We supply camera units to a large maker of small multicopters, which renegotiates its supply with us every year.
It now wants a three-axis camera gimbal with network video for its inspection aircraft.

1. Volume: 10,000 a year. We put the parts out to tender every year, so keep the number of different precision parts small.
2. Size, with the camera level and looking forward: at most 60 mm wide, 50 mm deep and 70 mm below the aircraft's mounting face. Mass: at most 75 g with internal cables.
3. Mounting: the aircraft has a flat underside with two M2.5 screws, 42 mm apart across the aircraft, that reach 4 mm into the gimbal.
4. The slowest rotor turns at 80 revolutions a second. Its vibration must be kept out of the picture. If whatever isolates it tears, the camera must stay on the aircraft.
5. Travel: 90 degrees to either side in yaw and 45 in roll. In pitch the camera must aim from straight down to 10 degrees above the horizon, while the aircraft's nose is up to 30 degrees down or 20 up. Speed: 200 degrees per second on every axis.
6. Picture: 1080p with a wide view, sent over Ethernet.
7. Supply: the aircraft's battery, 7.4 to 74 V, at most 6 W. Power and video share one plug, which a finger can reach from behind with the gimbal mounted.
8. Environment: -10 to 50 C, in propeller wash, with dew. No flying in rain.
9. Handling: a 20 N knock on the side of the camera, across its line of sight, must leave no lasting damage.
10. Repair: our bench must reach every board and cable with hand tools and close the same housings again.

## Design

**What the numbers ask for**

Pitch needs more travel than its aim suggests. Looking 10 degrees up with the nose 30 down takes 40 degrees up against the airframe. Looking straight down with the nose 20 up takes 110 down.

The motors mostly hold a balanced load, so they need little torque. The knock sizes the structure: 20 N is some 30 times the gimbal's weight, and it acts far below the mount.

**Hanging the camera without pulling on rubber**

The simple mount fixes an upper plate to the aircraft and hangs the gimbal on rubber in tension. A torn damper then starts to drop the camera. I turn it round. Two posts, 42 mm apart, hold a lower plate. Four hollow silicone balls stand on it and carry an upper plate, from which the gimbal hangs through a 33 mm opening. The weight presses the balls. If all four tear, the upper plate, 48 by 34.5 mm, cannot pass the opening.

The posts rise 4.9 mm above the upper plate to reach the aircraft. The yaw housing, 28 mm across, has 2.5 mm clear all round, because contact would bypass the balls. A ball wall of 0.8 mm should give a bounce of about 39 Hz, an estimate to be tested. At 80 Hz that passes 1 / ((80/39)² - 1) = 0.31 of the vibration, before damping.

**One arm or two round the camera**

Below the mount come a yaw cup with a rear arm, the roll motor behind the camera, a side arm, and the pitch motor at one end of a 24.4 mm barrel. A yoke on both ends would also fit the 60 mm width. It needs a second arm and a second bearing in line with the first, and the roll and yaw motors would have to turn that extra mass. I hold the barrel at one end.

The yaw cup's underside is 23.9 mm above the roll axis. At 45 degrees of roll the barrel's corner passes 0.9 mm below it.

**Three identical direct drives**

A geared servo gives more torque than this needs, and it has play. With a 90 degree view over 1,920 pixels, half a degree of play is about ten pixels. I use frameless brushless motors without gears, the same at all three joints.

- Motor: 18 mN m/A x 0.28 A = 5 mN m peak, and 3 mN m rated. Cogging is estimated at under 0.7 mN m.
- Pitch: 19 g held within 0.5 mm of the axis needs 0.019 x 9.81 x 0.5 = 0.09 mN m. A brass weight in the barrel sets that balance.
- Roll: unbalance is estimated at 0.2 mN m, as the pitch motor lies to one side.
- Yaw: 47 g hangs on the shaft. At 30 degrees of tilt, each millimetre off the axis costs 0.047 x 9.81 x 0.5 = 0.23 mN m.
- Speed: with all 47 g at the outermost radius of 29 mm, inertia would be 4.0e-5 kg m². The 2.3 mN m left after cogging still reaches 200 degrees per second in 0.06 s.

Two Hall sensors read the magnets' ends and leave the shaft's bore free. They give the angle only within a pole pair, so each joint finds its stop at start-up. Without power the joints go limp.

**Bearings under the knock**

Each shaft runs in two 6 x 10 x 3 mm flanged ball bearings, 6 mm apart, preloaded to 6 N by a wave spring. On the barrel's middle, the knock acts 35.6 mm below the upper yaw bearing, so the lower one takes 20 x 35.6 / 6 = 119 N. Its static rating is 218 N. There, a knock above 20 x 218 / 119 = 36.6 N can dent the races. At 5 mm apart every joint would be 1 mm shorter, but at 45 degrees of roll a knock on the barrel's lowest corner would give 20 x 57.6 / 5 = 230 N.

**Getting twelve wires through three joints**

No axis turns fully round, so slip rings are not needed. One 1.2 mm lead passes through each hollow shaft, is held on both sides and twists in between. It has three wires each for 5 V and ground, two for the bus and four for Ethernet. A plug with its lead folded beside it needs 3.4 mm. The shaft has a 4.4 mm bore in 6 mm. A 5 mm shaft with the same wall would leave exactly 3.4 mm and no play.

**From 74 V to 5 V**

A 100 V step-down converter makes 5 V in the yaw housing. Ahead of it are a 2 A fuse, a surge suppressor, a diode and a 150 V switch that opens above 85 V. Three motor boards at 0.29 A and the camera at 0.2 A draw 1.07 A, or 5.4 W. One eight-way socket looks aft at the lower plate's rim, on a tab of the power board. All six boards need varnish against dew, except on their contacts and the image sensor; the parts list has none yet. A soft pad leads the converter's heat into the aluminium upper plate.

**Cooling the video chip**

The video chip gives off 0.6 W in a closed barrel. A plastic rear shell would hold that heat in, so the rear half is die-cast A380, with a pad to the chip. The front half is PC-ABS. Over the shell's 1,270 mm², 0.6 W means about 47 K of rise in still air (10 W/m²K) and 16 K in wash (30 W/m²K). On the ground at 50 C the metal would reach 97 C and burn a hand; at 25 C it would still reach 72 C. So while the rotors stand, the yaw board switches the video chip off as soon as the shell reaches 55 C, at which a touch of some seconds does not burn, and on again when they start. It reads vibration and temperature from the inertial sensor in the barrel. The picture on the ground is cut short even in mild weather; whether the buyer can work with that is still to be asked. Right after a flight at 50 C the shell still has 66 C, which can burn a hand. This stays open: the metal needs a plastic guard, or the buyer must agree to a warning in the manual. How well the sensor tells the rotors' vibration and the shell's temperature is to be tested.

**Materials and processes at 10,000 a year**

- Lower plate, yaw housing, both arms and camera frame: PA6-GF30, injection moulded, with draft and mostly 1.1 to 1.4 mm walls. The arms' moulds open along the roll axis, and slides form the cup and the drum.
- Covers and caps: moulded PC-ABS, which carries hardly any load.
- Upper plate: stamped 5052-H32.
- Motor bases and bells: turned 7075-T6, 30,000 of each. The bearing seats are cut in one chucking so that they run true.
- Window and gasket: laser-cut. The gasket's web beside the lens is too narrow for a steel rule.

Bearings, stators, magnet rings, lens, connectors and screws are bought.

**Building and repairing it**

Each motor is built aside. The yaw motor, its board and the power board go into the housing, then the upper plate, balls and lower plate. The yaw arm follows, then the roll motor and the roll arm. The first two leads are threaded through their shafts, laid in the next arm and plugged. The camera is closed and tested aside with its lead hanging out of the pitch shaft, then screwed into the drum and plugged. Covers and caps sit on peelable adhesive, most with a slot or flat for a blade, and the barrel opens with two screws from behind.

**Check against the brief**

1. Precision parts: met. One base, one bell, one nut and one bearing type serve all three joints.
2. Size: met, 51 x 44.3 x 62.6 mm. The depth over the plug of point 7 is still to be checked. Mass: the parts add up to about 67 g before the leads and the boards' small components, which aren't in the model. Expected under 75 g, to be weighed.
3. Mounting: met, two M2.5 inserts 42 mm apart, 4 mm deep.
4. Vibration: to be tested. Staying on the aircraft: met.
5. Travel: met. The stops are at 100 degrees in yaw, 50 in roll, and 115 down and 45 up in pitch. Speed: met on calculated torque; torque, cogging and the leads' twist are to be measured.
6. Picture: to be tested. The pin assignments of image sensor and video chip are still open, and both boards wait for their makers' data.
7. Voltage: met at 74 V, as the converter is rated for 100 V. At 7.4 V it isn't shown: the converter's lowest input must be checked against 7.4 V less the diode's drop. Plug: one socket for power and video, facing aft. Between the plates, 6.4 mm apart, a fingertip some 12 mm thick could not reach it. So its mouth is level with the lower plate's rim, and the plug stands out behind both plates. The plug's middle is 8.6 mm below the aircraft, and half a fingertip needs 6 mm. A knock could press the tab onto the lower plate 2.5 mm below, so a ledge on the yaw housing carries it. The ledge touches the plate after 1.3 mm, when the tab's end has come down 1.3 x 20.5 / 17.5 = 1.5 mm. The camera's front lies 21.2 mm before the yaw axis and the lower plate's rim 20 mm behind it, which leaves 50 - 21.2 - 20 = 8.8 mm for plug and cable; that fit and the reach are to be tested. Power: not shown, since 5.4 W on the rail leaves 0.6 W of loss for converter, diode and switch. That asks for 5.4 / 6 = 90% efficiency, which is doubtful at 74 V. So the yaw board must cap the three motors' joint current; at 0.18 A a board the rail takes 5 x (3 x 0.18 + 0.2) = 3.7 W, and each motor still has its rated torque.
8. Environment: to be tested. The joints have 0.4 mm gaps and no rubbing seals, the boards' varnish is not specified yet, and a long run on the ground at 50 C is the hot case for motors and converter. For the barrel it is a flight at 50 C, with the shell at 66 C.
9. Knock: the bearings hold. With the camera level, the lower yaw bearing takes 119 N from a knock on the barrel's middle and 20 x 47.1 / 6 = 157 N from one on its lower edge, against 218 N. At 45 degrees of roll, a knock on the barrel's lowest corner gives 20 x 58.6 / 6 = 195 N. The rear arm sees an estimated 75 MPa. The same knock at 57 degrees of yaw, the worst angle, pulls one ball with 20 x 63.8 x √(1/51² + 1/78²) = 30 N. Arm, ledge, stops and the balls' grip are to be tested.
10. Repair: met. All leads are plugged at both ends. As the socket's tab cannot pass the lower plate's opening, the balls have to be pulled out of the upper plate to reach the power board.

The test of the video chip's heat limit on the ground, the hot shell after a flight, the cap on the motors' current, the converter's lowest input, the boards' varnish and the makers' data for the sensor and video boards hold up the release.

design.py (build123d, millimetres) builds the pieces and their assembly, and ends with product, the parts list, where each made piece names the folder of its shop programs. Its other words: bodies: what moves as one, the first standing still; joins: how the copies of a body hold; joints: a tree, each at 0 in the pose drawn; cables: drawn only; order: each copy with the way it comes from, and how far; show: about six seconds of the product at work; stands: false if it is held, hung or bolted down; mounted: what a wall, door or bench holds; yearly: how many are made in a year; spec: the ratings, loads, sizes and flows of such a product; drives: what moves each axis; tools: tool points with their payload. Part 1 of 2:

FILE: design.py
"""Three-axis drone camera gimbal: a damped mount, three direct drives (yaw, roll, pitch) and a camera barrel."""
from functools import cache
from math import cos, radians, sin, tan

from build123d import *


# ---- Axes. Heights are measured from the roll and pitch axes, depths from the yaw axis.
DRUM_R = 12.2  # cup, foot, hub, drum and barrel
AXIS_Z, PITCH_Y = DRUM_R, -8
WALL = 1.1
ROOM_R = DRUM_R - WALL
EDGE = 0.7  # chamfer of barrel, hub and caps
LEAD_IN = 0.3
GAP = 0.4  # between housings that turn
PLAY, PILOT_PLAY = 0.1, 0.15  # a side, round covers; across, on pilots
DRAFT = 0.6
SLOPE = tan(radians(DRAFT))
COVER_T, TAPE = 1, 0.05  # a cover, and its adhesive tape

# ---- Mount
BALL_PITCH = (39, 25.5)
EAR_R = 4.5
LOWER_Z, LOWER_T = 35.6, 2
PLATE_GAP = 6.4
UPPER_Z, UPPER_T = LOWER_Z + LOWER_T + PLATE_GAP, 1.5
PLATE_SIZE = tuple(pitch + 2 * EAR_R for pitch in BALL_PITCH)
RING_R, RING_BLEND = 20, 3
OPENING_R = 16.5
POST_PITCH, POST_D, POST_TOP = 42, 6, 50.4
POST_RIB, POST_BLEND = (1.2, 11.2), 1  # at the root
POST_CORE_D, INSERT_KNURL_D, INSERT_L = 2.9, 3.6, 4  # aircraft face: two M2.5 heat-set inserts
INSERT_HOLE = (INSERT_KNURL_D - 0.4, INSERT_L + 1)  # the melt fills the knurl, and the rest has room under it
NOTCH_X, NOTCH_R = 16, 3  # the upper plate clears the posts
BALL_D, BALL_NECK_D, BALL_SEAT_D, BALL_FLANGE_T = 12, 6, 7.2, 1.5
BALL_BULGE_R = 2.95
BALL_BORE_D, BALL_WALL = 4, 0.8  # the gimbal bounces at some 39 Hz, half the slowest rotor's rate
HOUSING_R, HOUSING_Z, HOUSING_EDGE = 14, 32.8, 1
TOP_SCREW_R, TOP_SCREW_ANGLES = 12, (35, 120, 240, 325)  # from the rear
TOP_BOSS_D, TOP_PILOT_D, TOP_HOLE_D = 3.7, 1.6, 2.2

# ---- Motor, the same at all three joints: z = 0 is its mounting face, the rotor lies toward -z
FLANGE_D, FLANGE_T, FLANGE_FLAT = 18.8, 1.8, 8.7
SPIGOT_D, SPIGOT_L = 11.4, 2.1
TUBE_D, TUBE_END, TUBE_ROOT_D = 11, -5.6, 12
BEARING_D, BEARING_W, BEARING_FLANGE, BEARING_LANDS = 10, 3, (11.2, 0.6), (7, 8.9)  # MF106ZZ, static rating 218 N; the rated knock gives it 195 N at most
BEARING_GAP, BOND_PLAY = 3, 0.02
SPRING_D, SPRING_BORE, SPRING_FREE, PRELOAD = 9.8, 8.6, 4.2, 6  # between the outer rings; newtons
STATOR_D, STACK_Z, STACK_L, SLOTS = 16, -2.9, 2.5, 9  # ten insulated sheets of electrical steel
AIR_GAP, POLES, MAGNET_L = 0.2, 12, 2.7
TOOTH_W, SHOE_T = 1.4, 0.3
COIL_BUILD, COIL_COAT = 0.75, 0.05  # 108 turns of 0.09 wire a tooth, no higher over the stack's ends than in its slots; the insulation under them
SLOT_MOUTH, POLE_ARC = 1.5, 0.75  # the slots' mouths and the N48H magnets' share of a pole are matched, against cogging
YOKE_D, YOKE_BORE, YOKE_Z = 18.8, 17.6, (-7, -2.8)
BELL_Z = (-8, -6.4)
SHAFT_D, SHAFT_BORE, SHAFT_FLARE, SHAFT_PITCH = 6, 4.4, 6.4, 0.35
NUT_AF, NUT_D, NUT_L, NUT_NOSE = 7, 7.6, 1.3, 0.35  # a hexagon with its corners turned off; its nose meets the inner ring only
SHAFT_SHOULDER = TUBE_END - BEARING_FLANGE[1]
SPRING_Z = SHAFT_SHOULDER + BEARING_W
NUT_Z = SPRING_Z + BEARING_GAP + BEARING_W
SHAFT_END, SHAFT_THREAD_L = NUT_Z + NUT_L, NUT_L + 0.5
MOTOR_TAP, MOTOR_HOLE_D, MOTOR_PITCH = 1.6, 1.8, 0.35
BASE_SCREW_R, BASE_SCREW_ANGLES, BASE_PEG_ANGLE = 7.8, (75, 195, 315), 135
BELL_SCREW_R, BELL_SCREW_ANGLES, BELL_PEG_ANGLE = 6.5, (0, 120, 240), 60
PEG_D, PEG_HOLE_D, PEG_L = 1.35, 1.4, 1
TAIL_ANGLE, TAIL_R, FLEX_T = 270, 9.1, 0.12  # the stator's flex circuit leaves over the flange's flat
HALL_R, HALL_SIZE = 8.25, (1.1, 1.4, 0.4)  # two linear Hall sensors over the magnets' ends, a quarter of a pole pair apart
RAIL_VOLTS, WINDING_OHMS = 5, 18  # between two phases
BREAK = 0.15  # lead-in on the small turned pieces

# ---- Seat of a motor's base, and cup on its rotor, in the motor's frame
SEAT_T = 1.2
TAIL_SLOT = (1.4, 4.6)  # passes the motor's plug
LIP_R, LIP_REACH = (9.7, 10.7), 1.5  # labyrinth lip; its ends are the joint's stops
STOP_W = 2
BOARD_T, BOARD_Z, BOARD_D, BOARD_BORE = 0.8, 3, 20, 8.2
BOARD_NOTCH = (8.7, 2.6)  # the arriving lead passes the board's rim here
BOARD_SCREW_R, BOARD_SCREW_ANGLES, STANDOFF_D = 8, (45, 225), 3.4  # the board's screws pass the seat and go into the motor's flange
CAP_Z, CAP_LIP = 5.8, 0.5
PRY_SLOT, PRY_ANGLE = (2.5, 0.4), -50
FLOOR_T = 1.4
COVER_R = 10.75
PILOT_RING = (0.9, 1)
CUP_BOSS_D = 4.6  # the rotor's screws bear on these bosses, which pass through the cover
LEAD_D = 1.2  # twelve wires of AWG 36 in a loose PTFE wrap
WAY_D = 7  # the lead's hole in a cup's floor
GRIP_W, GRIP_R = LEAD_D - 0.1, 5  # the floor pinches the lead out to this radius
CUP_TURN = 52  # of the rotor's screws against the cable way
CUP_END = BELL_Z[0] - FLOOR_T - COVER_T

# ---- Yaw arm
CUP_Z = 23.9
YAW_SEAT_Z = CUP_Z - CUP_END
ARM_W, ARM_FRONT_Y, ARM_LEAN = 9, 11.3, 13
ARM_BACK_Y, ARM_BACK_LEAN = 16.5, 21.2
ARM_TOP = 7  # over the cup's underside
ARM_COVER_W = 7.2  # leaves rims that the melt fills
ARM_COVER_L, ARM_COVER_DROP = 11, 0.3  # it ends above the hub
CHANNEL_W, CHANNEL_FLOOR = 2, (2.2, 1.1)  # the arm's back, at the cup and at the foot
PORT_Z, PORT_SIZE, PORT_CORNER = 10.5, (3.8, 4.3), 0.8  # passes the lead's plug, and leaves the foot's ring and seat whole
FOOT_Y, ROLL_SEAT_Y = 14, 16.3

# ---- Roll arm
HUB_Y = ROLL_SEAT_Y + CUP_END
DRUM_X, PITCH_SEAT_X = 12.5, 13.1
SIDE_X, SIDE_H, SIDE_CORNER_Y = PITCH_SEAT_X + CAP_Z, 8, 6.1
SIDE_LEAN, SIDE_COVER_L, SIDE_WAY_H = 38, 9.6, 3.8
PITCH_STOPS = (-115, 45)  # the aim, 90 down to 10 up, with room for the aircraft's tilt
PITCH_RIB_ANGLE, PITCH_LIP_H, STOP_POST_ANGLE = -15, 1, 20  # the lip is low, and rises to a post at each stop

# ---- Camera, in its own frame: x along the barrel, y up, z out of the lens
BARREL_X = (-21, DRUM_X - GAP)
WINDOW_X, WINDOW_SPAN, WINDOW_R, WINDOW_T, GASKET_T = -7.5, 7, 7.1, 0.8, 0.5
SURROUND_R, SURROUND_Z, SURROUND_DRAFT = 8.3, 13.2, 2
WINDOW_SEAT_Z = SURROUND_Z - 0.1 - WINDOW_T - GASKET_T
WINDOW_FLOOR_Z = WINDOW_SEAT_Z - 1.2
LENS_X, HOOD_D, LENS_NOSE_D, LENS_NOSE_Z, LENS_GLASS_D = -3.8, 10.2, 6.7, 10.2, 4.2
LENS_THREAD, LENS_PITCH, LENS_BODY_D, LENS_Z = 8, 0.5, 9.6, (-0.3, 6, 9.1)  # M8 x 0.5 board lens
HOOD_Z, HOOD_BORE = LENS_Z[2] + 0.4, LENS_NOSE_D + 0.6  # room to focus
FRAME_Z, FRAME_X, FRAME_H = (-4.4, -3.3), -19.2, 19.2
BULKHEAD_X = PITCH_SEAT_X + BELL_Z[0]
FRAME_WINDOW = (-7.5, 12.6, 8.6)  # centre, width, height
SENSOR_Z = FRAME_Z[1] + BOARD_T
CAMERA_BOARD_X, SENSOR_BOARD_H, VIDEO_BOARD_H = (-19, 2.8), 19, 16.4
STACK_GAP = 3  # Hirose DF12 board-to-board plugs
VIDEO_Z = FRAME_Z[1] - STACK_GAP - BOARD_T
HOLDER_W, HOLDER_BOX_Z, HOLDER_ROOM_Z, HOLDER_TUBE_D, HOLDER_TOP = 10.6, 0.5, -0.8, 10, 5
WING_W, WING_Z = 3.6, SENSOR_Z + CAP_Z - BOARD_Z - BOARD_T  # the holder's wing keeps the lead's plug in
HOLDER_SCREWS, HOLDER_EAR_Z = [(LENS_X, 7.2), (LENS_X, -7.2)], 1.3
BOSS_D, PILOT_D, SCREW_HOLE_D = 3, 1.1, 1.6  # for thread-forming screws 1.4
SHELL_SCREWS = [(-16.5, 7.2), (0.9, -7.2)]
VIDEO_SCREWS = [(-16.5, -6.2), (0.9, 6.2)]
SHELL_BOSS_D, SHELL_BORE_D, SHELL_SCREW_Z = 4.8, 2.8, FRAME_Z[0] - 1.1
CHIP_X, CHIP_W, CHIP_T = -7.8, 9, 0.9
PAD_T, PAD_GAP = 2, 1.5  # a soft gap filler, free and squeezed
PEDESTAL_W, PEDESTAL_Z = 11.4, VIDEO_Z - CHIP_T - PAD_GAP
PAD_POCKET = (CHIP_W + 0.2, 0.9)  # width and depth
CAST_DRAFT = (1.5, 3.5)  # outside, inside
WEIGHT_X, WEIGHT_D, WEIGHT_L = -14, 7, 6.5
IMAGE_SENSOR = (7, 5.6, 0.7)  # 1/2.7 inch
FILTER_T = 0.3

# ---- Plugs and sockets, in their boards' frames. Sockets: length, width, mated height
LEAD_SOCKET, MOTOR_SOCKET, HARNESS_SOCKET = (5.3, 2, 0.6), (4.7, 2.6, 1), (5.9, 2.6, 1)  # Hirose BM23, and two of Molex SlimStack
POWER_SOCKET = (8.6, 2.8, 1.7)  # Hirose DF52, side entry
PADDLE_W, PLUG_TOP = 2.2, 1.3  # a lead's plug; with its lead beside it, it is 3.4 wide
INLET_X, OUTLET_X, CLIP_X, MOTOR_SOCKET_R = 6, -7.9, -5.1, 6.9
CLIP_SIZE, LEAD_LIFT = (1.2, 1.7, 1.6), 1.1  # the lead's middle, over a board
CAMERA_SOCKET_AT, CAMERA_CLIP_Y = (-12.8, -0.5), 2.6
PLUG_PAD, BASE_PAD = (4, 2.2, 1), (10.2, 3, 2)  # foam, free; each is squeezed by 30%
TAB_PAD, TAB_PAD_X = (10.2, 3, 3.9), 12.8  # foam, free; squeezed by 20%, in the yaw housing's notch

# ---- Power board, in the yaw housing's frame, whose x points aft
POWER_Z, POWER_D = CAP_Z, 25
POWER_TAB = (20.5, 10.4)  # reach and width; it carries the socket to the lower plate's rim
POWER_LEDGE = (17.5, 1.2)  # reach and thickness; under the tab, 1.3 over the lower plate
POWER_SOCKET_X, HARNESS_SOCKET_X, JUMPER_X = 18.6, -8.9, -11.8
SPACER_PILOT = (2.4, 0.6)
CONVERTER_PAD_AT = (-1.5, -0.2)  # a thermal pad leads the heat of converter and coil, both 1.6 high, into the upper plate, which squeezes it as in the camera

# ---- Screws: thread, length, head diameter, head height. Precision screws, never over their length: their tips end beside the windings
TOP_SCREW = (2, 6, 3.7, 1)
CUP_SCREW = (MOTOR_TAP, 4, 4, 0.8)  # at 0.05 N m, these wide heads put 15 MPa on the nylon
MOTOR_SCREW = (MOTOR_TAP, 3, 4, 0.5)  # likewise
BOARD_SCREW = (MOTOR_TAP, 5.5, STANDOFF_D, 0.5)  # 0.03 N m
STACK_SCREW = (MOTOR_TAP, 8.5, STANDOFF_D, 0.5)  # likewise
VIDEO_SCREW = (1.4, 4, 2.5, 0.5)
CAMERA_SCREW = (1.4, 5.5, 2.5, 0.5)

# ---- Frames of the three motors' bases and rotors, and of the camera
YAW_BASE = Plane((0, 0, YAW_SEAT_Z), x_dir=(0, -1, 0), z_dir=(0, 0, 1)).location
ROLL_BASE = Plane((0, ROLL_SEAT_Y, 0), x_dir=(0, 0, 1), z_dir=(0, 1, 0)).location
PITCH_BASE = Plane((PITCH_SEAT_X, PITCH_Y, 0), x_dir=(0, 1, 0), z_dir=(1, 0, 0)).location
HALF_TURN = Rot(0, 0, 180)
YAW_CUP, ROLL_CUP = YAW_BASE * HALF_TURN, ROLL_BASE * Rot(0, 0, 90)
CAMERA = Plane((0, PITCH_Y, 0), x_dir=(1, 0, 0), z_dir=(0, -1, 0)).location
PITCH_CUP = CAMERA.inverse() * PITCH_BASE
ARM_FRONT = Pos(0, ARM_FRONT_Y, CUP_Z) * Rot(90 + ARM_LEAN, 0, 0)  # z out of the face, y up the arm
SIDE_FACE = Plane((SIDE_X, SIDE_CORNER_Y, 0), x_dir=(0, 0, 1), z_dir=(cos(radians(SIDE_LEAN)), sin(radians(SIDE_LEAN)), 0)).location
UP = (Align.CENTER, Align.CENTER, Align.MIN)
DOWN = (Align.CENTER, Align.CENTER, Align.MAX)


# ================================================================ Sketches and features that several pieces share

def polar(radius, angle):
    return radius * cos(radians(angle)), radius * sin(radians(angle))


def circle_of(radius, angles):
    return [polar(radius, angle) for angle in angles]


def outline(points, plane=Plane.XZ):
    with BuildSketch(plane) as sketch:
        Polygon(*points, align=None)
    return sketch.sketch


def discs(centres, diameter, z):
    with BuildSketch(Plane.XY.offset(z)) as sketch:
        with Locations(*centres):
            Circle(diameter / 2)
    return sketch.sketch


def ring_section(bore, outside, z0, z1):
    return outline([(bore / 2, z0), (outside / 2, z0), (outside / 2, z1), (bore / 2, z1)])


def arc_of(section, start, end):
    """A section in XZ turned about z from one angle to another."""
    with BuildPart() as arc:
        revolve(section.rotate(Axis.Z, start), Axis.Z, end - start)
    return arc.part


def lip(root, tip, start, end):
    """Labyrinth lip round a motor. The driven link's rib runs in its gap and stops at its ends."""
    return arc_of(ring_section(2 * LIP_R[0], 2 * LIP_R[1], tip, root), start, end)


def stop_angle(travel):
    """Where a lip ends, for a rib that travels so far from the middle."""
    return travel + 6


@cache
def seat_room(room_r, mouth, pocket_r, pocket_depth):
    """What a housing leaves free round a motor's base: pocket, spigot hole, screw holes, the flex tail's slot and the board's room."""
    spigot_r = (SPIGOT_D + PILOT_PLAY) / 2
    floor_r = room_r - (mouth - SEAT_T) * SLOPE
    with BuildPart() as room:
        revolve(outline([
            (0, -pocket_depth - 1), (pocket_r, -pocket_depth - 1), (pocket_r, 0), (spigot_r + LEAD_IN, 0), (spigot_r, LEAD_IN),
            (spigot_r, SEAT_T), (floor_r - LEAD_IN, SEAT_T), (floor_r, SEAT_T + LEAD_IN), (room_r, mouth), (0, mouth)]), Axis.Z)
        extrude(discs(circle_of(BOARD_SCREW_R, BOARD_SCREW_ANGLES), STANDOFF_D, SEAT_T), BOARD_Z - SEAT_T, mode=Mode.SUBTRACT)
        extrude(discs([polar(BASE_SCREW_R, BASE_PEG_ANGLE)], PEG_D, 0), -PEG_L, mode=Mode.SUBTRACT)
        extrude(discs(circle_of(BOARD_SCREW_R, BOARD_SCREW_ANGLES), MOTOR_HOLE_D, 0), BOARD_Z)
        extrude(discs(circle_of(BASE_SCREW_R, BASE_SCREW_ANGLES), MOTOR_HOLE_D, 0), SEAT_T)
        with BuildSketch():
            with PolarLocations(FLANGE_FLAT + 0.1, 1, TAIL_ANGLE):
                RectangleRounded(*TAIL_SLOT, 0.5)
        extrude(amount=SEAT_T)
    return room.part


@cache
def cup_room(rim, stop_at, way_w):
    """What a cup leaves free round a rotor: its inside with pilot, peg and stop rib, the screws' bosses, the lead's way and the cover's seat."""
    top, under = BELL_Z[0], CUP_END + COVER_T + TAPE
    pilot_r, step = (YOKE_D + PILOT_PLAY) / 2, top + PILOT_RING[1]
    screws = circle_of(BELL_SCREW_R, [a + CUP_TURN for a in BELL_SCREW_ANGLES])
    with BuildPart() as room:
        revolve(outline([
            (0, CUP_END), (COVER_R + PLAY, CUP_END), (COVER_R + PLAY, under), (WAY_D / 2, under), (WAY_D / 2, top), (pilot_r, top),
            (pilot_r, step - LEAD_IN), (pilot_r + LEAD_IN, step), (ROOM_R - (rim - step) * SLOPE, step), (ROOM_R, rim), (0, rim)]), Axis.Z)
        with BuildSketch(Plane.XY.offset(rim)):
            with PolarLocations(ROOM_R, 1, stop_at):
                Rectangle(2 * (ROOM_R - LIP_R[0] - 0.2), STOP_W)
        extrude(amount=step - rim, taper=-DRAFT, mode=Mode.SUBTRACT)
        extrude(discs([polar(BELL_SCREW_R, BELL_PEG_ANGLE + CUP_TURN)], PEG_D, top), PEG_L, mode=Mode.SUBTRACT)
        extrude(discs(screws, CUP_BOSS_D, CUP_END), under - CUP_END, mode=Mode.SUBTRACT)
        extrude(discs(screws, MOTOR_HOLE_D, CUP_END), top - CUP_END)
        with Locations((0, 0, under)):
            Box(GRIP_R, GRIP_W, top - under, align=(Align.MIN, Align.CENTER, Align.MIN))
        with Locations((GRIP_R, 0, under)):
            Box(COVER_R - 0.35 - GRIP_R, way_w, step - under, align=(Align.MIN, Align.CENTER, Align.MIN))
    return room.part


def pry_slot():
    """In the rim under an end cap, for the blade that lifts it."""
    with BuildPart() as slot:
        with Locations((0, 0, CAP_Z - PRY_SLOT[1])), PolarLocations(DRUM_R, 1, PRY_ANGLE):
            Box(3, PRY_SLOT[0], 1, align=UP)
    return slot.part


def arm_front(z):
    return ARM_FRONT_Y + (CUP_Z - z) * tan(radians(ARM_LEAN))


def arm_back(z):
    return ARM_BACK_Y + (CUP_Z - z) * tan(radians(ARM_BACK_LEAN))


def drafted_band(width, start, end, plane):
    """A band about the plane's y axis that narrows from start to end by the draft."""
    narrow = width / 2 - abs(end - start) * SLOPE
    return outline([(-width / 2, start), (width / 2, start), (narrow, end), (-narrow, end)], plane)


@cache
def arm_channel():
    """The lead's channel in the rear arm's front, with the seat of its cover and the port into the foot."""
    seat, front, deep = COVER_T / cos(radians(ARM_LEAN)), ARM_FRONT_Y - 2, ROLL_SEAT_Y + CAP_Z - 1  # just behind the floor: a longer taper swallows the port's short edges
    end = CUP_Z - (ARM_COVER_L + ARM_COVER_DROP + PLAY) * cos(radians(ARM_LEAN))
    floor = [(arm_back(z) - CHANNEL_FLOOR[1], z) for z in (0, ROOM_R)] + [(ARM_BACK_Y - CHANNEL_FLOOR[0], CUP_Z)]
    with BuildPart() as channel:
        with BuildSketch(Plane.XZ.offset(-deep)):
            with Locations((0, PORT_Z)):
                RectangleRounded(*PORT_SIZE, PORT_CORNER, align=(Align.CENTER, Align.MIN))
            with Locations((0, DRUM_R)):
                Rectangle(CHANNEL_W, CUP_Z, align=(Align.CENTER, Align.MIN))
        extrude(amount=deep - front, taper=-DRAFT)
        extrude(outline([(front, CUP_Z), (front, 0), *floor], Plane.YZ), ARM_W, both=True, mode=Mode.INTERSECT)
        extrude(outline([(front, CUP_Z), (front, end), (arm_front(end) + seat, end), (ARM_FRONT_Y + seat, CUP_Z)], Plane.YZ), ARM_COVER_W / 2 + PLAY, both=True)
    return channel.part


@cache
def side_channel():
    """Cable way from the hub through the side arm into the drum."""
    floor, wall, rim = HUB_Y + COVER_T + TAPE, PITCH_SEAT_X + SEAT_T, FOOT_Y + 1
    with BuildPart() as channel:
        extrude(outline([(COVER_R - 1, floor), (DRUM_X, floor), (wall + 0.2, HUB_Y - 1.5), (wall + 0.3, 1), (SIDE_X - 1.1, 1),
                         (SIDE_X - 0.9, rim), (COVER_R - 1.2, rim)], Plane.XY), SIDE_H, both=True)
        extrude(drafted_band(SIDE_WAY_H, rim + 1, 0, Plane((0, 0, 0), x_dir=(0, 0, 1), z_dir=(-1, 0, 0))), 2 * SIDE_X, both=True, mode=Mode.INTERSECT)
        fillet([e for e in channel.edges() if e.length > SIDE_WAY_H + 1 and e.bounding_box().min.X > SIDE_X - 1.2], 1)
    return channel.part


def stadium(radius, z):
    with BuildSketch(Plane.XY.offset(z)) as sketch:
        with Locations((WINDOW_X, 0)):
            SlotCenterToCenter(WINDOW_SPAN, 2 * radius)
    return sketch.sketch


def on_cylinder(edge, radius):
    """Whether an edge lies on a cylinder about the barrel's axis."""
    return all(abs(Vector(0, (edge @ share).Y, (edge @ share).Z).length - radius) < 0.002 for share in (0.2, 0.5, 0.8))


def half_barrel(side, radius, far, near, edge=0, draft=DRAFT):
    """Half a cylinder along x, in front (side 1) or behind (-1), with draft on its ends."""
    reach = radius + 1
    lean = reach * tan(radians(draft))
    corner = [(far - 0.5, radius - edge - 0.5), (far + edge, radius)] if edge else [(far - 0.5, radius)]
    with BuildPart() as half:
        revolve(outline([(far - 0.5, 0), *corner, (near + 0.5, radius), (near + 0.5, 0)], Plane.XY.rotated((-90 * side, 0, 0))), Axis.X)
        extrude(outline([(far, 0), (near, 0), (near - lean, side * reach), (far + lean, side * reach)]), reach, both=True, mode=Mode.INTERSECT)
    return half.part


# ================================================================ Mount

def make_lower_plate():
    post_h = POST_TOP - LOWER_Z - LOWER_T
    top = LOWER_T + post_h
    with BuildPart() as plate:
        with BuildSketch() as shape:
            RectangleRounded(*PLATE_SIZE, EAR_R)
            Circle(RING_R)
            fillet([v for v in shape.vertices() if abs(Vector(v).length - RING_R) < 0.01 and abs(v.Y) > 1], RING_BLEND)
            Circle(OPENING_R, mode=Mode.SUBTRACT)
            with GridLocations(*BALL_PITCH, 2, 2):
                Circle(BALL_NECK_D / 2, mode=Mode.SUBTRACT)
        extrude(amount=LOWER_T)
        with BuildSketch(Plane.XY.offset(LOWER_T)) as post:
            with Locations(Rot(0, 0, 90)):
                Circle(POST_D / 2 - 0.01)
            SlotOverall(POST_RIB[1], POST_RIB[0], rotation=90)
            fillet([v for v in post.vertices() if abs(v.Y) < POST_D / 2], POST_BLEND)
        ribbed = extrude(amount=post_h, taper=DRAFT, mode=Mode.PRIVATE)
        with GridLocations(POST_PITCH, 1, 2, 1):
            add(ribbed)
            Cone(POST_CORE_D / 2 + 0.1, POST_CORE_D / 2 - 0.1, top - INSERT_HOLE[1], align=UP, mode=Mode.SUBTRACT)
            with Locations((0, 0, top)):
                Cylinder(INSERT_HOLE[0] / 2, INSERT_HOLE[1], align=DOWN, mode=Mode.SUBTRACT)
    return plate.part


def top_screw_places():
    return circle_of(TOP_SCREW_R, [angle + 90 for angle in TOP_SCREW_ANGLES])


def make_upper_plate():
    with BuildPart() as plate:
        with BuildSketch():
            Rectangle(BALL_PITCH[0], PLATE_SIZE[1])
            with GridLocations(PLATE_SIZE[0], 1, 2, 1):
                RectangleRounded(PLATE_SIZE[0] - 2 * NOTCH_X, BALL_PITCH[1] - 2 * EAR_R, NOTCH_R, mode=Mode.SUBTRACT)
            with GridLocations(*BALL_PITCH, 2, 2):
                Circle(EAR_R)
                Circle(BALL_NECK_D / 2, mode=Mode.SUBTRACT)
            with Locations(*top_screw_places()):
                Circle(TOP_HOLE_D / 2, mode=Mode.SUBTRACT)
        extrude(amount=UPPER_T)
    return plate.part


def make_damping_ball():
    half, bulge = PLATE_GAP / 2, BALL_D / 2 - BALL_BULGE_R
    ends = (-half - LOWER_T, half + UPPER_T)
    with BuildPart() as ball:
        with BuildSketch(Plane.XZ) as section:
            for flange in (ends[0] - BALL_FLANGE_T / 2, ends[1] + BALL_FLANGE_T / 2):
                with Locations((0, flange)):
                    RectangleRounded(2 * EAR_R, BALL_FLANGE_T, 0.3)
            with Locations((0, sum(ends) / 2)):
                Rectangle(BALL_NECK_D, ends[1] - ends[0])
            Rectangle(BALL_SEAT_D, PLATE_GAP)
            SlotCenterToCenter(2 * bulge, 2 * BALL_BULGE_R)
            SlotCenterToCenter(2 * bulge, 2 * (BALL_BULGE_R - BALL_WALL), mode=Mode.SUBTRACT)
            Rectangle(BALL_BORE_D, 2 * BALL_D, mode=Mode.SUBTRACT)
            split(bisect_by=Plane.YZ)
        revolve(axis=Axis.Z)
    return ball.part


def make_yaw_housing():
    """About the yaw motor's mounting face, with x aft."""
    bottom, top = HOUSING_Z - YAW_SEAT_Z, UPPER_Z - YAW_SEAT_Z
    bosses = circle_of(TOP_SCREW_R, TOP_SCREW_ANGLES)
    with BuildPart() as housing:
        with Locations((0, 0, bottom)):
            Cone(HOUSING_R - (top - bottom) * SLOPE, HOUSING_R, top - bottom, align=UP)
        fillet(housing.edges().filter_by(GeomType.CIRCLE).sort_by(Axis.Z)[0], HOUSING_EDGE)
        with BuildSketch(Plane.XY.offset(POWER_Z - POWER_LEDGE[1])):  # ledge under the power board's tab
            with Locations((HOUSING_R - 2, 0)):
                Rectangle(POWER_LEDGE[0] - HOUSING_R + 2, POWER_TAB[1], align=(Align.MIN, Align.CENTER))
        extrude(amount=POWER_LEDGE[1], taper=-DRAFT)
        add(HALF_TURN * seat_room(HOUSING_R - WALL, top, DRUM_R + GAP, -bottom), mode=Mode.SUBTRACT)
        add(lip(0, -GAP - LIP_REACH, stop_angle(100) - 180, 180 - stop_angle(100)))
        with Locations(*[(x, y, top) for x, y in bosses]):
            Cone(TOP_BOSS_D / 2, TOP_BOSS_D / 2 - 0.1, top - SEAT_T, align=DOWN)
            Cone(TOP_PILOT_D / 2 - 0.05, TOP_PILOT_D / 2 + 0.02, TOP_SCREW[1], align=DOWN, mode=Mode.SUBTRACT)
        with BuildSketch(Plane.XY.offset(SEAT_T)):  # ledges under the power board
            with PolarLocations(HOUSING_R - 1.6, 2, 90):
                Rectangle(2, 1.1)
        extrude(amount=POWER_Z - SEAT_T, taper=DRAFT)
        with BuildSketch(Plane.XY.offset(POWER_Z)):  # the power board's tab leaves through this notch
            with Locations((HOUSING_R, 0)):
                Rectangle(5, POWER_TAB[1] + 2 * PLAY)
        extrude(amount=top - POWER_Z, taper=-DRAFT, mode=Mode.SUBTRACT)
    return housing.part


# ================================================================ Links

def make_yaw_arm():
    """Cup on the yaw rotor, rear arm, and foot that holds the roll motor's base."""
    top, foot_l = CUP_Z + ARM_TOP, ROLL_SEAT_Y + CAP_Z - FOOT_Y
    lip_tip = FOOT_Y - GAP - LIP_REACH - ROLL_SEAT_Y
    with BuildPart() as arm:
        extrude(outline([(ARM_FRONT_Y, CUP_Z), (FOOT_Y, CUP_Z - (FOOT_Y - ARM_FRONT_Y) / tan(radians(ARM_LEAN))), (FOOT_Y, LIP_R[0]),
                         (arm_back(LIP_R[0]), LIP_R[0]), (arm_back(top - 1), top - 1), (arm_back(top) - 0.8, top),
                         (ARM_FRONT_Y - 1, top + 0.5), (ARM_FRONT_Y - 1, CUP_Z)], Plane.YZ), ARM_W, both=True)
        extrude(drafted_band(ARM_W + 0.1, ARM_FRONT_Y - 2, ARM_FRONT_Y + 12, Plane.XY), 2 * CUP_Z, both=True, mode=Mode.INTERSECT)
        with Locations((0, 0, CUP_Z)):
            Cylinder(DRUM_R, -CUP_END - GAP, align=UP)
        with Locations(ROLL_BASE * Pos(0, 0, FOOT_Y - ROLL_SEAT_Y)):
            Cone(DRUM_R, DRUM_R - foot_l * SLOPE, foot_l, align=UP)
        add(YAW_CUP * cup_room(-GAP, 180, CHANNEL_W), mode=Mode.SUBTRACT)
        add(ROLL_BASE * seat_room(ROOM_R, CAP_Z, LIP_R[0], ROLL_SEAT_Y - FOOT_Y), mode=Mode.SUBTRACT)
        for start, end in ((stop_angle(50), 165), (195, 360 - stop_angle(50))):  # open at the bottom, to drain
            add(ROLL_BASE * lip(FOOT_Y - ROLL_SEAT_Y, lip_tip, start, end))
        add([arm_channel(), ROLL_BASE * pry_slot()], mode=Mode.SUBTRACT)
        with Locations((0, GRIP_R, CUP_Z)):  # from the cup's floor into the channel
            Box(CHANNEL_W, FOOT_Y - 0.1 - GRIP_R, COVER_T + FLOOR_T, align=(Align.CENTER, Align.MIN, Align.MIN), mode=Mode.SUBTRACT)
    return arm.part


def make_roll_arm():
    """Hub on the roll rotor, side arm, and drum that holds the pitch motor's base."""
    rim, inner, root = FOOT_Y - GAP, PITCH_Y + DRUM_R + GAP, DRUM_X - PITCH_SEAT_X
    down, up = PITCH_RIB_ANGLE + stop_angle(-PITCH_STOPS[0]), PITCH_RIB_ANGLE + 360 - stop_angle(PITCH_STOPS[1])
    cover = [(SIDE_FACE * Pos(0, y, -COVER_T)).position for y in (0, -SIDE_COVER_L - 0.5)]
    with BuildPart() as arm:
        extrude(outline([(DRUM_X, 0), (SIDE_X, 0), (SIDE_X, SIDE_CORNER_Y), *[(p.X, p.Y) for p in cover], (COVER_R - 1, cover[1].Y),
                         (COVER_R - 1, HUB_Y + EDGE), (DRUM_X - 1, HUB_Y + EDGE), (DRUM_X - 1, inner), (DRUM_X, inner)], Plane.XY), SIDE_H, both=True)
        extrude(drafted_band(SIDE_H + 0.1, -1, rim, Plane((0, 0, 0), x_dir=(0, 0, 1), z_dir=(-1, 0, 0))), 2 * SIDE_X, both=True, mode=Mode.INTERSECT)
        revolve(outline([(0, HUB_Y), (DRUM_R - EDGE, HUB_Y), (DRUM_R, HUB_Y + EDGE), (DRUM_R - (rim - HUB_Y - EDGE) * SLOPE, rim), (0, rim)], Plane.XY), Axis.Y)
        with Locations(PITCH_BASE * Pos(0, 0, CAP_Z)):
            Cylinder(DRUM_R, SIDE_X - DRUM_X, align=DOWN)
        add(ROLL_CUP * cup_room(rim - ROLL_SEAT_Y, -90, SIDE_WAY_H - 0.2), mode=Mode.SUBTRACT)
        add(PITCH_BASE * seat_room(ROOM_R, CAP_Z, LIP_R[0], PITCH_SEAT_X - DRUM_X), mode=Mode.SUBTRACT)
        add(PITCH_BASE * lip(root, root - GAP - LIP_REACH, down, up))
        add(PITCH_BASE * arc_of(ring_section(2 * LIP_R[0] - 1, 2 * LIP_R[1] + 1, root - 3, root - PITCH_LIP_H), down + STOP_POST_ANGLE, up - STOP_POST_ANGLE),
            mode=Mode.SUBTRACT)
        add([side_channel(), PITCH_BASE * pry_slot()], mode=Mode.SUBTRACT)
    return arm.part


def make_cup_cover():
    """Closes the lead's way, and carries no load."""
    with BuildPart() as cover:
        Cylinder(COVER_R, COVER_T, align=UP)
        with Locations(*circle_of(BELL_SCREW_R, BELL_SCREW_ANGLES)):
            Hole(CUP_BOSS_D / 2 + PLAY)
        split(bisect_by=Plane.YZ.offset(PRY_SLOT[1] - COVER_R))  # room for the gate's stub, and for the blade that lifts it
    return cover.part


def channel_cover(width, length, channel_w):
    """A strip along -y with its face at z = 0; a key locates it in its channel, where the lead lies deep."""
    with BuildPart() as cover:
        Box(width, length, COVER_T - TAPE, align=(Align.CENTER, Align.MAX, Align.MAX))
        with BuildSketch(Plane.XY.offset(TAPE - COVER_T)):
            with Locations((0, -0.7 * length)):
                Rectangle(channel_w - 0.4, 0.35 * length)
        extrude(amount=-0.5, taper=5)
    return cover.part


def make_arm_cover():
    with BuildPart() as cover:
        add(channel_cover(ARM_COVER_W, ARM_COVER_L, CHANNEL_W))
        with Locations((0, -ARM_COVER_L)):  # for the blade that lifts it
            Box(PRY_SLOT[0], 2 * PRY_SLOT[1], 2 * COVER_T, mode=Mode.SUBTRACT)
    return cover.part


def make_side_cover():
    return channel_cover(SIDE_H - 0.1, SIDE_COVER_L - PLAY, SIDE_WAY_H)


def make_end_cap():
    """Closes the drum and the foot."""
    rim, lip_r = DRUM_R - PLAY, ROOM_R - PLAY
    with BuildPart() as cap:
        revolve(outline([(0, 0), (lip_r - COVER_T, 0), (lip_r - COVER_T, -CAP_LIP), (lip_r - LEAD_IN, -CAP_LIP), (lip_r, LEAD_IN - CAP_LIP), (lip_r, 0),
                         (rim, 0), (rim, COVER_T - EDGE), (rim - EDGE, COVER_T), (0, COVER_T)]), Axis.Z)
    return cap.part


# ================================================================ Motor

def base_holes():
    """Place, diameter and whether tapped."""
    screws = circle_of(BASE_SCREW_R, BASE_SCREW_ANGLES) + circle_of(BOARD_SCREW_R, BOARD_SCREW_ANGLES)
    return [(at, MOTOR_TAP, True) for at in screws] + [(polar(BASE_SCREW_R, BASE_PEG_ANGLE), PEG_HOLE_D, False)]


def bell_holes():
    return [(at, MOTOR_TAP, True) for at in circle_of(BELL_SCREW_R, BELL_SCREW_ANGLES)] + [(polar(BELL_SCREW_R, BELL_PEG_ANGLE), PEG_HOLE_D, False)]


def make_motor_base():
    """The bearing by the rotor is bonded in, with its flange on the tube's end; the other slides in an H6 seat, pressed by the spring."""
    bonded, sliding, tube, spigot = (BEARING_D + BOND_PLAY) / 2, BEARING_D / 2, TUBE_D / 2, SPIGOT_D / 2
    with BuildPart() as base:
        revolve(outline([
            (bonded + BREAK, TUBE_END), (tube - BREAK, TUBE_END), (tube, TUBE_END + BREAK), (tube, STACK_Z), (TUBE_ROOT_D / 2, STACK_Z),
            (TUBE_ROOT_D / 2, -FLANGE_T), (FLANGE_D / 2, -FLANGE_T), (FLANGE_D / 2, 0), (spigot, 0), (spigot, SEAT_T - LEAD_IN),
            (tube, SEAT_T), (tube, SPIGOT_L - BREAK), (tube - BREAK, SPIGOT_L), (sliding + BREAK, SPIGOT_L), (sliding, SPIGOT_L - BREAK), (sliding, SPRING_Z + 1), (bonded, SPRING_Z + 0.5),
            (bonded, TUBE_END + BREAK)]), Axis.Z)
        for at, diameter, _ in base_holes():
            extrude(discs([at], diameter, 0), -FLANGE_T, mode=Mode.SUBTRACT)
        with PolarLocations(FLANGE_FLAT, 1, TAIL_ANGLE):
            Box(1, FLANGE_D, 2 * FLANGE_T, align=(Align.MIN, Align.CENTER, Align.CENTER), mode=Mode.SUBTRACT)
    return base.part


def make_rotor_bell():
    """In one with its hollow shaft, whose mouths are eased for the lead; the inner rings slide on an h6 journal."""
    (under, top), bore, journal, seat, shoulder = BELL_Z, SHAFT_BORE / 2, SHAFT_D / 2, YOKE_BORE / 2 - BOND_PLAY, BEARING_LANDS[0] / 2
    with BuildPart() as bell:
        revolve(outline([
            (SHAFT_FLARE / 2, under), (YOKE_D / 2 - LEAD_IN, under), (YOKE_D / 2, under + LEAD_IN), (YOKE_D / 2, YOKE_Z[0]), (seat, YOKE_Z[0]),
            (seat, top - BREAK), (seat - BREAK, top), (shoulder, top), (shoulder, SHAFT_SHOULDER), (journal, SHAFT_SHOULDER), (journal, SHAFT_END - 0.25),
            (journal - 0.25, SHAFT_END), (bore + LEAD_IN, SHAFT_END), (bore, SHAFT_END - LEAD_IN), (bore, under + SHAFT_FLARE / 2 - bore)]), Axis.Z)
        for at, diameter, _ in bell_holes():
            extrude(discs([at], diameter, under), top - under, mode=Mode.SUBTRACT)
    return bell.part


def make_shaft_nut():
    """Clamps both inner rings and their spacer on the shaft's shoulder; none of its force goes through the balls."""
    with BuildPart() as nut:
        revolve(outline([(SHAFT_D / 2, NUT_Z), (NUT_D / 2 - NUT_NOSE, NUT_Z), (NUT_D / 2, NUT_Z + NUT_NOSE), (NUT_D / 2, SHAFT_END - BREAK),
                         (NUT_D / 2 - BREAK, SHAFT_END), (SHAFT_D / 2, SHAFT_END)]), Axis.Z)
        with BuildSketch(Plane.XY.offset(NUT_Z)):
            RegularPolygon(NUT_AF / 2, 6, major_radius=False)
        extrude(amount=NUT_L, mode=Mode.INTERSECT)
    return nut.part


def plain_ring(bore, outside, z0, z1):
    with BuildPart() as ring:
        revolve(ring_section(bore, outside, z0, z1), Axis.Z)
    return ring.part


def make_bearing_spacer():
    return plain_ring(SHAFT_D + 0.05, BEARING_LANDS[0], 0, BEARING_GAP)


def make_preload_spring():
    return plain_ring(SPRING_BORE, SPRING_D, 0, BEARING_GAP)


def tooth_coil(inner, outer):
    """Round the tooth on +x, between two radii."""
    with BuildPart() as coil:
        with BuildSketch(Plane.YZ):
            with Locations((0, STACK_Z - STACK_L / 2)):
                RectangleRounded(TOOTH_W + 2 * COIL_BUILD, STACK_L + 2 * COIL_BUILD, COIL_BUILD)
        extrude(amount=STATOR_D / 2)
        revolve(ring_section(2 * inner, 2 * outer, BELL_Z[1], -FLANGE_T), Axis.Z, mode=Mode.INTERSECT)
    return coil.part


def make_stator():
    """With its flex circuit, which lies on the flange and carries the three phases and the two Hall sensors."""
    bore, back, shoe = TUBE_D / 2 + BOND_PLAY, TUBE_D / 2 + 0.6, STATOR_D / 2 - SHOE_T
    flex_z, spread = -FLANGE_T - FLEX_T, 90 / POLES
    with BuildPart() as stator:
        with BuildSketch(Plane.XY.offset(STACK_Z)):
            Circle(STATOR_D / 2)
            Circle(shoe, mode=Mode.SUBTRACT)
            with PolarLocations(STATOR_D / 2, SLOTS, TAIL_ANGLE + 180 / SLOTS):
                Rectangle(2, SLOT_MOUTH, mode=Mode.SUBTRACT)
            with PolarLocations((back + shoe) / 2, SLOTS, TAIL_ANGLE):
                Rectangle(shoe - back + 0.3, TOOTH_W)
            Circle(back)
            Circle(bore, mode=Mode.SUBTRACT)
        extrude(amount=-STACK_L)
        with PolarLocations(0, SLOTS, TAIL_ANGLE):
            add(tooth_coil(back + COIL_COAT, shoe - COIL_COAT))
        extrude(discs(circle_of(back + 0.6, [TAIL_ANGLE + k * spread for k in (-1, 0, 1)]), 0.3, flex_z), STACK_Z - flex_z)
        add(arc_of(ring_section(2 * back + 0.2, 2 * HALL_R + HALL_SIZE[0] + 0.1, flex_z, -FLANGE_T), TAIL_ANGLE - 2.5 * spread, TAIL_ANGLE + 2.5 * spread))
        with Locations((0, 0, flex_z)), PolarLocations(HALL_R, 2, TAIL_ANGLE - spread, 4 * spread):
            Box(*HALL_SIZE, align=DOWN)
    return stator.part


def make_rotor_ring():
    with BuildPart() as ring:
        revolve(ring_section(YOKE_BORE, YOKE_D, *YOKE_Z), Axis.Z)
        magnet = arc_of(ring_section(STATOR_D + 2 * AIR_GAP, YOKE_BORE + 0.2, YOKE_Z[1] - MAGNET_L, YOKE_Z[1]), 0, POLE_ARC * 360 / POLES)
        with PolarLocations(0, POLES):
            add(magnet)
    return ring.part


def make_bearing_inner():
    return plain_ring(SHAFT_D, BEARING_LANDS[0], BEARING_FLANGE[1] - BEARING_W, BEARING_FLANGE[1])


def make_bearing_outer():
    """With its shields; the flange bears on z = 0."""
    (flange_d, top), under = BEARING_FLANGE, BEARING_FLANGE[1] - BEARING_W
    shield, land = BEARING_LANDS[0] / 2 + 0.05, BEARING_LANDS[1] / 2
    with BuildPart() as ring:
        revolve(outline([(shield, under + BREAK), (land, under + BREAK), (land, under), (BEARING_D / 2, under), (BEARING_D / 2, 0), (flange_d / 2, 0),
                         (flange_d / 2, top), (land, top), (land, top - BREAK), (shield, top - BREAK)]), Axis.Z)
    return ring.part


# ================================================================ Boards and their plugs

def make_motor_board():
    with BuildPart() as board:
        with BuildSketch():
            Circle(BOARD_D / 2)
            Circle(BOARD_BORE / 2, mode=Mode.SUBTRACT)
            with Locations((BOARD_NOTCH[0] + 3, 0)):
                RectangleRounded(6, BOARD_NOTCH[1], 1, mode=Mode.SUBTRACT)
            with PolarLocations(FLANGE_FLAT + 3, 1, TAIL_ANGLE):
                Rectangle(6, BOARD_D, mode=Mode.SUBTRACT)
            with Locations(*circle_of(BOARD_SCREW_R, BOARD_SCREW_ANGLES)):
                Circle(MOTOR_HOLE_D / 2, mode=Mode.SUBTRACT)
        extrude(amount=BOARD_T)
    return board.part


def make_power_board():
    with BuildPart() as board:
        with BuildSketch():
            Circle(POWER_D / 2)
            Rectangle(*POWER_TAB, align=(Align.MIN, Align.CENTER))
            with Locations((JUMPER_X + 0.5, 0)):  # the jumper folds round this flat
                Rectangle(2, POWER_D, align=(Align.MAX, Align.CENTER), mode=Mode.SUBTRACT)
            with Locations(*circle_of(TOP_SCREW_R, TOP_SCREW_ANGLES)):
                Circle(TOP_BOSS_D / 2 + 0.3, mode=Mode.SUBTRACT)
            with Locations(*circle_of(BOARD_SCREW_R, BOARD_SCREW_ANGLES)):
                Circle(SPACER_PILOT[0] / 2 + 0.05, mode=Mode.SUBTRACT)
        extrude(amount=BOARD_T)
    return board.part


def camera_board(height, boss_d, holes):
    """Its corners are cut away round the shell's bosses."""
    with BuildPart() as board:
        with BuildSketch():
            with Locations((sum(CAMERA_BOARD_X) / 2, 0)):
                RectangleRounded(CAMERA_BOARD_X[1] - CAMERA_BOARD_X[0], height, 1)
            for x, y in SHELL_SCREWS:
                way, reach = (1 if x > WINDOW_X else -1, 1 if y > 0 else -1), 5 - boss_d / 2 - 0.25
                with Locations((x + way[0] * reach, y + way[1] * reach)):
                    RectangleRounded(10, 10, boss_d / 2, mode=Mode.SUBTRACT)
            with Locations(*holes):
                Circle(SCREW_HOLE_D / 2, mode=Mode.SUBTRACT)
        extrude(amount=BOARD_T)
    return board.part


def make_sensor_board():
    return camera_board(SENSOR_BOARD_H, BOSS_D, HOLDER_SCREWS + VIDEO_SCREWS)  # the last two holes clear the video screws' tips


def make_video_board():
    return camera_board(VIDEO_BOARD_H, SHELL_BOSS_D + 0.3, VIDEO_SCREWS)


def block(length, width, height, corner=0.2):
    with BuildPart() as part:
        with BuildSketch():
            RectangleRounded(length, width, corner)
        extrude(amount=height)
    return part.part


def tongue_outline(socket, grip=0):
    """Of a board-to-board plug; the cut corner keys it. grip: how far the contacts are sprung aside."""
    x, y = socket[0] / 2 - 0.6, socket[1] / 2 - 0.5 + grip
    return outline([(-x, -y), (x, -y), (x, y), (0.4 - x, y), (-x, y - 0.4)], Plane.XY.offset(0.15))


def slim_socket(size):
    with BuildPart() as socket:
        Box(*size, align=UP)
        extrude(tongue_outline(size), size[2], mode=Mode.SUBTRACT)
    return socket.part


def slim_plug(socket, width, top):
    """On its paddle or stiffener."""
    with BuildPart() as plug:
        with Locations((0, 0, socket[2])):
            Box(socket[0] - 0.5, width, top - socket[2], align=UP)
        extrude(tongue_outline(socket, 0.01), socket[2] - 0.15)
    return plug.part


def make_lead_socket():
    return slim_socket(LEAD_SOCKET)


def make_lead_plug():
    """The wires are soldered to the paddle and potted. End first, with its lead folded along it, it needs a bore of 3.4 and has one of 4.4."""
    return slim_plug(LEAD_SOCKET, PADDLE_W, PLUG_TOP)


def make_motor_socket():
    return slim_socket(MOTOR_SOCKET)


def make_motor_plug():
    return slim_plug(MOTOR_SOCKET, MOTOR_SOCKET[1], PLUG_TOP)


def make_harness_socket():
    return slim_socket(HARNESS_SOCKET)


def make_harness_plug():
    return slim_plug(HARNESS_SOCKET, HARNESS_SOCKET[1], POWER_SOCKET[2])


def make_power_socket():
    """Eight ways at 0.8, with its mouth toward +x; the ribs in the floor's corners key the plug."""
    length, depth, height = POWER_SOCKET
    with BuildPart() as socket:
        Box(depth, length, height, align=UP)
        with Locations((0.6, 0, 0.5)):
            Box(depth, length - 1.2, height - 0.7, align=UP, mode=Mode.SUBTRACT)
            Box(depth, length - 2, 0.3, align=DOWN, mode=Mode.SUBTRACT)
        with Locations((0, 0, height / 2)), GridLocations(1, 0.8, 1, 8):
            Box(depth - 1, 0.2, 0.3)
    return socket.part


def make_lead_clip():
    """A spring clip that is soldered on with the other parts; the lead lies along x, and is pressed in from above."""
    with BuildPart() as clip:
        Box(*CLIP_SIZE, align=UP)
        with Locations((0, 0, LEAD_LIFT)):
            Cylinder(LEAD_D / 2, CLIP_SIZE[0], rotation=(0, 90, 0), mode=Mode.SUBTRACT)
            Box(CLIP_SIZE[0], 0.8 * LEAD_D, LEAD_D, align=UP, mode=Mode.SUBTRACT)
    return clip.part


def make_plug_pad():
    """Keeps a plug in its socket."""
    return block(*PLUG_PAD, 0.5)


def make_base_pad():
    """Under the upper plate, it keeps the jumper's plug in."""
    return block(*BASE_PAD, 0.5)


def make_tab_pad():
    """Shuts the yaw housing's notch between the power board's tab and the upper plate."""
    return block(*TAB_PAD, 0.5)


def make_board_spacer():
    """Its pilot is soldered into the power board, whose underside is z = 0."""
    bore, pilot, under = MOTOR_HOLE_D / 2, SPACER_PILOT[0] / 2, BOARD_Z + BOARD_T - POWER_Z
    with BuildPart() as spacer:
        revolve(outline([(bore, under), (STANDOFF_D / 2, under), (STANDOFF_D / 2, 0), (pilot, 0), (pilot, SPACER_PILOT[1]), (bore, SPACER_PILOT[1])]), Axis.Z)
    return spacer.part


# ================================================================ Camera

def make_front_shell():
    floor, nose_r = WINDOW_FLOOR_Z, HOOD_BORE / 2
    with BuildPart() as shell:
        add(half_barrel(1, DRUM_R, *BARREL_X, EDGE))
        extrude(stadium(SURROUND_R, SURROUND_Z), 6 - SURROUND_Z, taper=-SURROUND_DRAFT)
        fillet([e for e in shell.edges() if e.geom_type != GeomType.CIRCLE and on_cylinder(e, DRUM_R) and e.bounding_box().min.Z > 6], 0.7)
        fillet(shell.edges().group_by(Axis.Z)[-1], 0.5)
        add(half_barrel(1, ROOM_R, BARREL_X[0] + WALL, BARREL_X[1] + 1), mode=Mode.SUBTRACT)
        extrude(stadium(SURROUND_R - WALL, floor), 5 - floor, taper=-SURROUND_DRAFT, mode=Mode.SUBTRACT)
        extrude(stadium(WINDOW_R + 0.4, floor), WINDOW_SEAT_Z - floor)
        extrude(discs([(WEIGHT_X, 0)], WEIGHT_D + 2.4, floor), -1.2)  # the counterweight's seat
        extrude(discs([(WEIGHT_X, 0)], WEIGHT_D + 2 * PLAY, floor), -WEIGHT_L, mode=Mode.SUBTRACT)
        extrude(stadium(WINDOW_R + 2 * PLAY, WINDOW_SEAT_Z), 3, mode=Mode.SUBTRACT)
        with Locations((LENS_X, 0, HOOD_Z)):  # hood round the lens
            Cone(nose_r + COVER_T, HOOD_D / 2 + COVER_T, floor - HOOD_Z + 0.1, align=UP)
            Cylinder(nose_r, 4, align=UP, mode=Mode.SUBTRACT)
        steps = [(nose_r, 1.7), (nose_r + 0.45, 1.5), (nose_r + 0.5, 1.1), (HOOD_D / 2 - 0.4, 0.5), (HOOD_D / 2 - 0.05, 0.4), (HOOD_D / 2, 0), (0, 0), (0, 1.7)]
        revolve(outline([(LENS_X + r, WINDOW_SEAT_Z - depth) for r, depth in steps]), Axis((LENS_X, 0, 0), (0, 0, 1)), mode=Mode.SUBTRACT)
        add(front_shell_fittings())
        extrude(discs(SHELL_SCREWS, PILOT_D, FRAME_Z[1]), 4.2, mode=Mode.SUBTRACT)
    return shell.part

def front_shell_fittings():
    """Screw bosses, and tongues that locate the rear shell."""
    tongue = ROOM_R - PILOT_PLAY
    with BuildPart() as fittings:
        with Locations(*[(x, y, FRAME_Z[1]) for x, y in SHELL_SCREWS]):
            Cone(BOSS_D / 2, BOSS_D / 2 + 15 * SLOPE, 15, align=UP)
        for side in (-1, 1):
            section = [(tongue - 0.3, -1), (tongue, -0.5), (tongue, 0), (ROOM_R + 0.5, 0), (ROOM_R + 0.5, 6), (tongue - 1.4, 6), (tongue - 1.3, -1)]
            extrude(outline([(side * y, z) for y, z in section], Plane.YZ.offset(WINDOW_X)), 7, both=True)
        with Locations(Rot(0, 90, 0)):
            Cylinder(ROOM_R + WALL / 2, 60, mode=Mode.INTERSECT)
    return fittings.part


def make_rear_shell():
    """Die-cast: it is the video chip's heat sink."""
    outside, inside = CAST_DRAFT
    with BuildPart() as shell:
        with Locations((BARREL_X[1] - 0.3, polar(sum(LIP_R) / 2, PITCH_RIB_ANGLE)[1], 0)):  # stop rib
            Box(2.4, STOP_W, DRUM_R, align=(Align.MAX, Align.CENTER, Align.MAX))
        with Locations(Rot(0, 90, 0)):
            Cylinder(LIP_R[0], 60, mode=Mode.SUBTRACT)
        extrude(discs(SHELL_SCREWS, SHELL_BOSS_D, FRAME_Z[0]), -8, taper=-inside)
        with BuildSketch(Plane.XY.offset(PEDESTAL_Z + PAD_POCKET[1])):
            with Locations((CHIP_X, 0)):
                RectangleRounded(PEDESTAL_W, PEDESTAL_W, 1.6)
        extrude(amount=-3.5, taper=-2 * inside)
        with BuildSketch(Plane.XY.offset(PEDESTAL_Z)):
            with Locations((CHIP_X, 0)):
                RectangleRounded(PAD_POCKET[0], PAD_POCKET[0], 0.6)
        extrude(amount=PAD_POCKET[1], taper=-2 * inside, mode=Mode.SUBTRACT)
        with Locations(Rot(0, 90, 0)):
            Cylinder(ROOM_R + WALL / 2, 60, mode=Mode.INTERSECT)
        add(half_barrel(-1, DRUM_R, *BARREL_X, EDGE, outside) - half_barrel(-1, ROOM_R, BARREL_X[0] + WALL, BARREL_X[1] + 2, draft=inside))
        fillet([e for e in shell.edges() if on_cylinder(e, ROOM_R) and e.bounding_box().max.Z < -1 and e.bounding_box().max.X < BULKHEAD_X], 0.5)
        extrude(discs(SHELL_SCREWS, SHELL_BORE_D, SHELL_SCREW_Z), -8, taper=-inside, mode=Mode.SUBTRACT)
        extrude(discs(SHELL_SCREWS, SCREW_HOLE_D, FRAME_Z[0]), -2, mode=Mode.SUBTRACT)
    return shell.part


def bulkhead_face(z):
    """x of the bulkhead's inner face, which has draft to both sides of the frame's plate."""
    return BULKHEAD_X - FLOOR_T + abs(z - FRAME_Z[1]) * SLOPE


def make_camera_frame():
    top, pilot_r = BELL_Z[0], (YOKE_D + PILOT_PLAY) / 2
    with BuildPart() as frame:
        with BuildPart(Plane(PITCH_CUP).offset(top)):
            Cylinder(ROOM_R - PILOT_PLAY, FLOOR_T + 0.2, align=DOWN)
            Cylinder(WAY_D / 2, 10, mode=Mode.SUBTRACT)
            with Locations(*circle_of(BELL_SCREW_R, BELL_SCREW_ANGLES)):
                Cylinder(MOTOR_HOLE_D / 2, 10, mode=Mode.SUBTRACT)
            with Locations(polar(BELL_SCREW_R, BELL_PEG_ANGLE)):
                Cylinder(PEG_D / 2, PEG_L, align=UP)
        extrude(outline([(0, -DRUM_R), *[(bulkhead_face(z), z) for z in (-DRUM_R, FRAME_Z[1], DRUM_R)], (0, DRUM_R)]), DRUM_R, both=True, mode=Mode.SUBTRACT)
        ring_r, ring_top = pilot_r + PILOT_RING[0], top + PILOT_RING[1]
        add(PITCH_CUP * arc_of(outline([(pilot_r, top), (ring_r, top), (ring_r, ring_top), (pilot_r + LEAD_IN, ring_top), (pilot_r, ring_top - LEAD_IN)]), 0, 360))
        with BuildSketch(Plane.XY.offset(FRAME_Z[0])):
            with Locations((FRAME_X, 0)):
                Rectangle(BULKHEAD_X - 1 - FRAME_X, FRAME_H, align=(Align.MIN, Align.CENTER))
            with Locations((FRAME_WINDOW[0], 0)):
                RectangleRounded(*FRAME_WINDOW[1:], 1, mode=Mode.SUBTRACT)
            with Locations(*SHELL_SCREWS, *HOLDER_SCREWS):
                Circle(SCREW_HOLE_D / 2, mode=Mode.SUBTRACT)
        extrude(amount=FRAME_Z[1] - FRAME_Z[0])
        extrude(discs(VIDEO_SCREWS, BOSS_D, FRAME_Z[0]), VIDEO_Z + BOARD_T - FRAME_Z[0])
        extrude(discs(VIDEO_SCREWS, PILOT_D, FRAME_Z[1]), -STACK_GAP, mode=Mode.SUBTRACT)
    return frame.part


def make_lens_holder():
    ears = [(0, y) for _, y in HOLDER_SCREWS]
    with BuildPart() as holder:
        with BuildSketch(Plane.XY.offset(SENSOR_Z)):
            RectangleRounded(HOLDER_W, HOLDER_W, 1.4)
        extrude(amount=HOLDER_BOX_Z - SENSOR_Z)
        with BuildSketch(Plane.XY.offset(SENSOR_Z)):
            SlotCenterToCenter(2 * ears[0][1], BOSS_D + 0.1, rotation=90)
        extrude(amount=HOLDER_EAR_Z - SENSOR_Z, taper=DRAFT)
        with Locations((0, CAMERA_SOCKET_AT[1], WING_Z)):
            Box(LENS_X - CAMERA_SOCKET_AT[0] + LEAD_SOCKET[0] / 2, WING_W, COVER_T, align=(Align.MAX, Align.CENTER, Align.MIN))
        extrude(discs([(0, 0)], HOLDER_TUBE_D, HOLDER_BOX_Z), HOLDER_TOP - HOLDER_BOX_Z, taper=DRAFT)
        with BuildSketch(Plane.XY.offset(SENSOR_Z)):
            RectangleRounded(HOLDER_W - 1.8, HOLDER_W - 1.8, 0.5)
        extrude(amount=HOLDER_ROOM_Z - SENSOR_Z, mode=Mode.SUBTRACT)
        Hole(LENS_THREAD / 2)
        with Locations(*ears):
            Hole(PILOT_D / 2)
    return holder.part


def make_window():
    with BuildPart() as window:
        extrude(stadium(WINDOW_R, 0), WINDOW_T)
    return window.part


def make_window_gasket():
    with BuildPart() as gasket:
        extrude(stadium(WINDOW_R, 0), GASKET_T)
        with Locations((LENS_X, 0)):
            Hole(HOOD_D / 2)
    return gasket.part
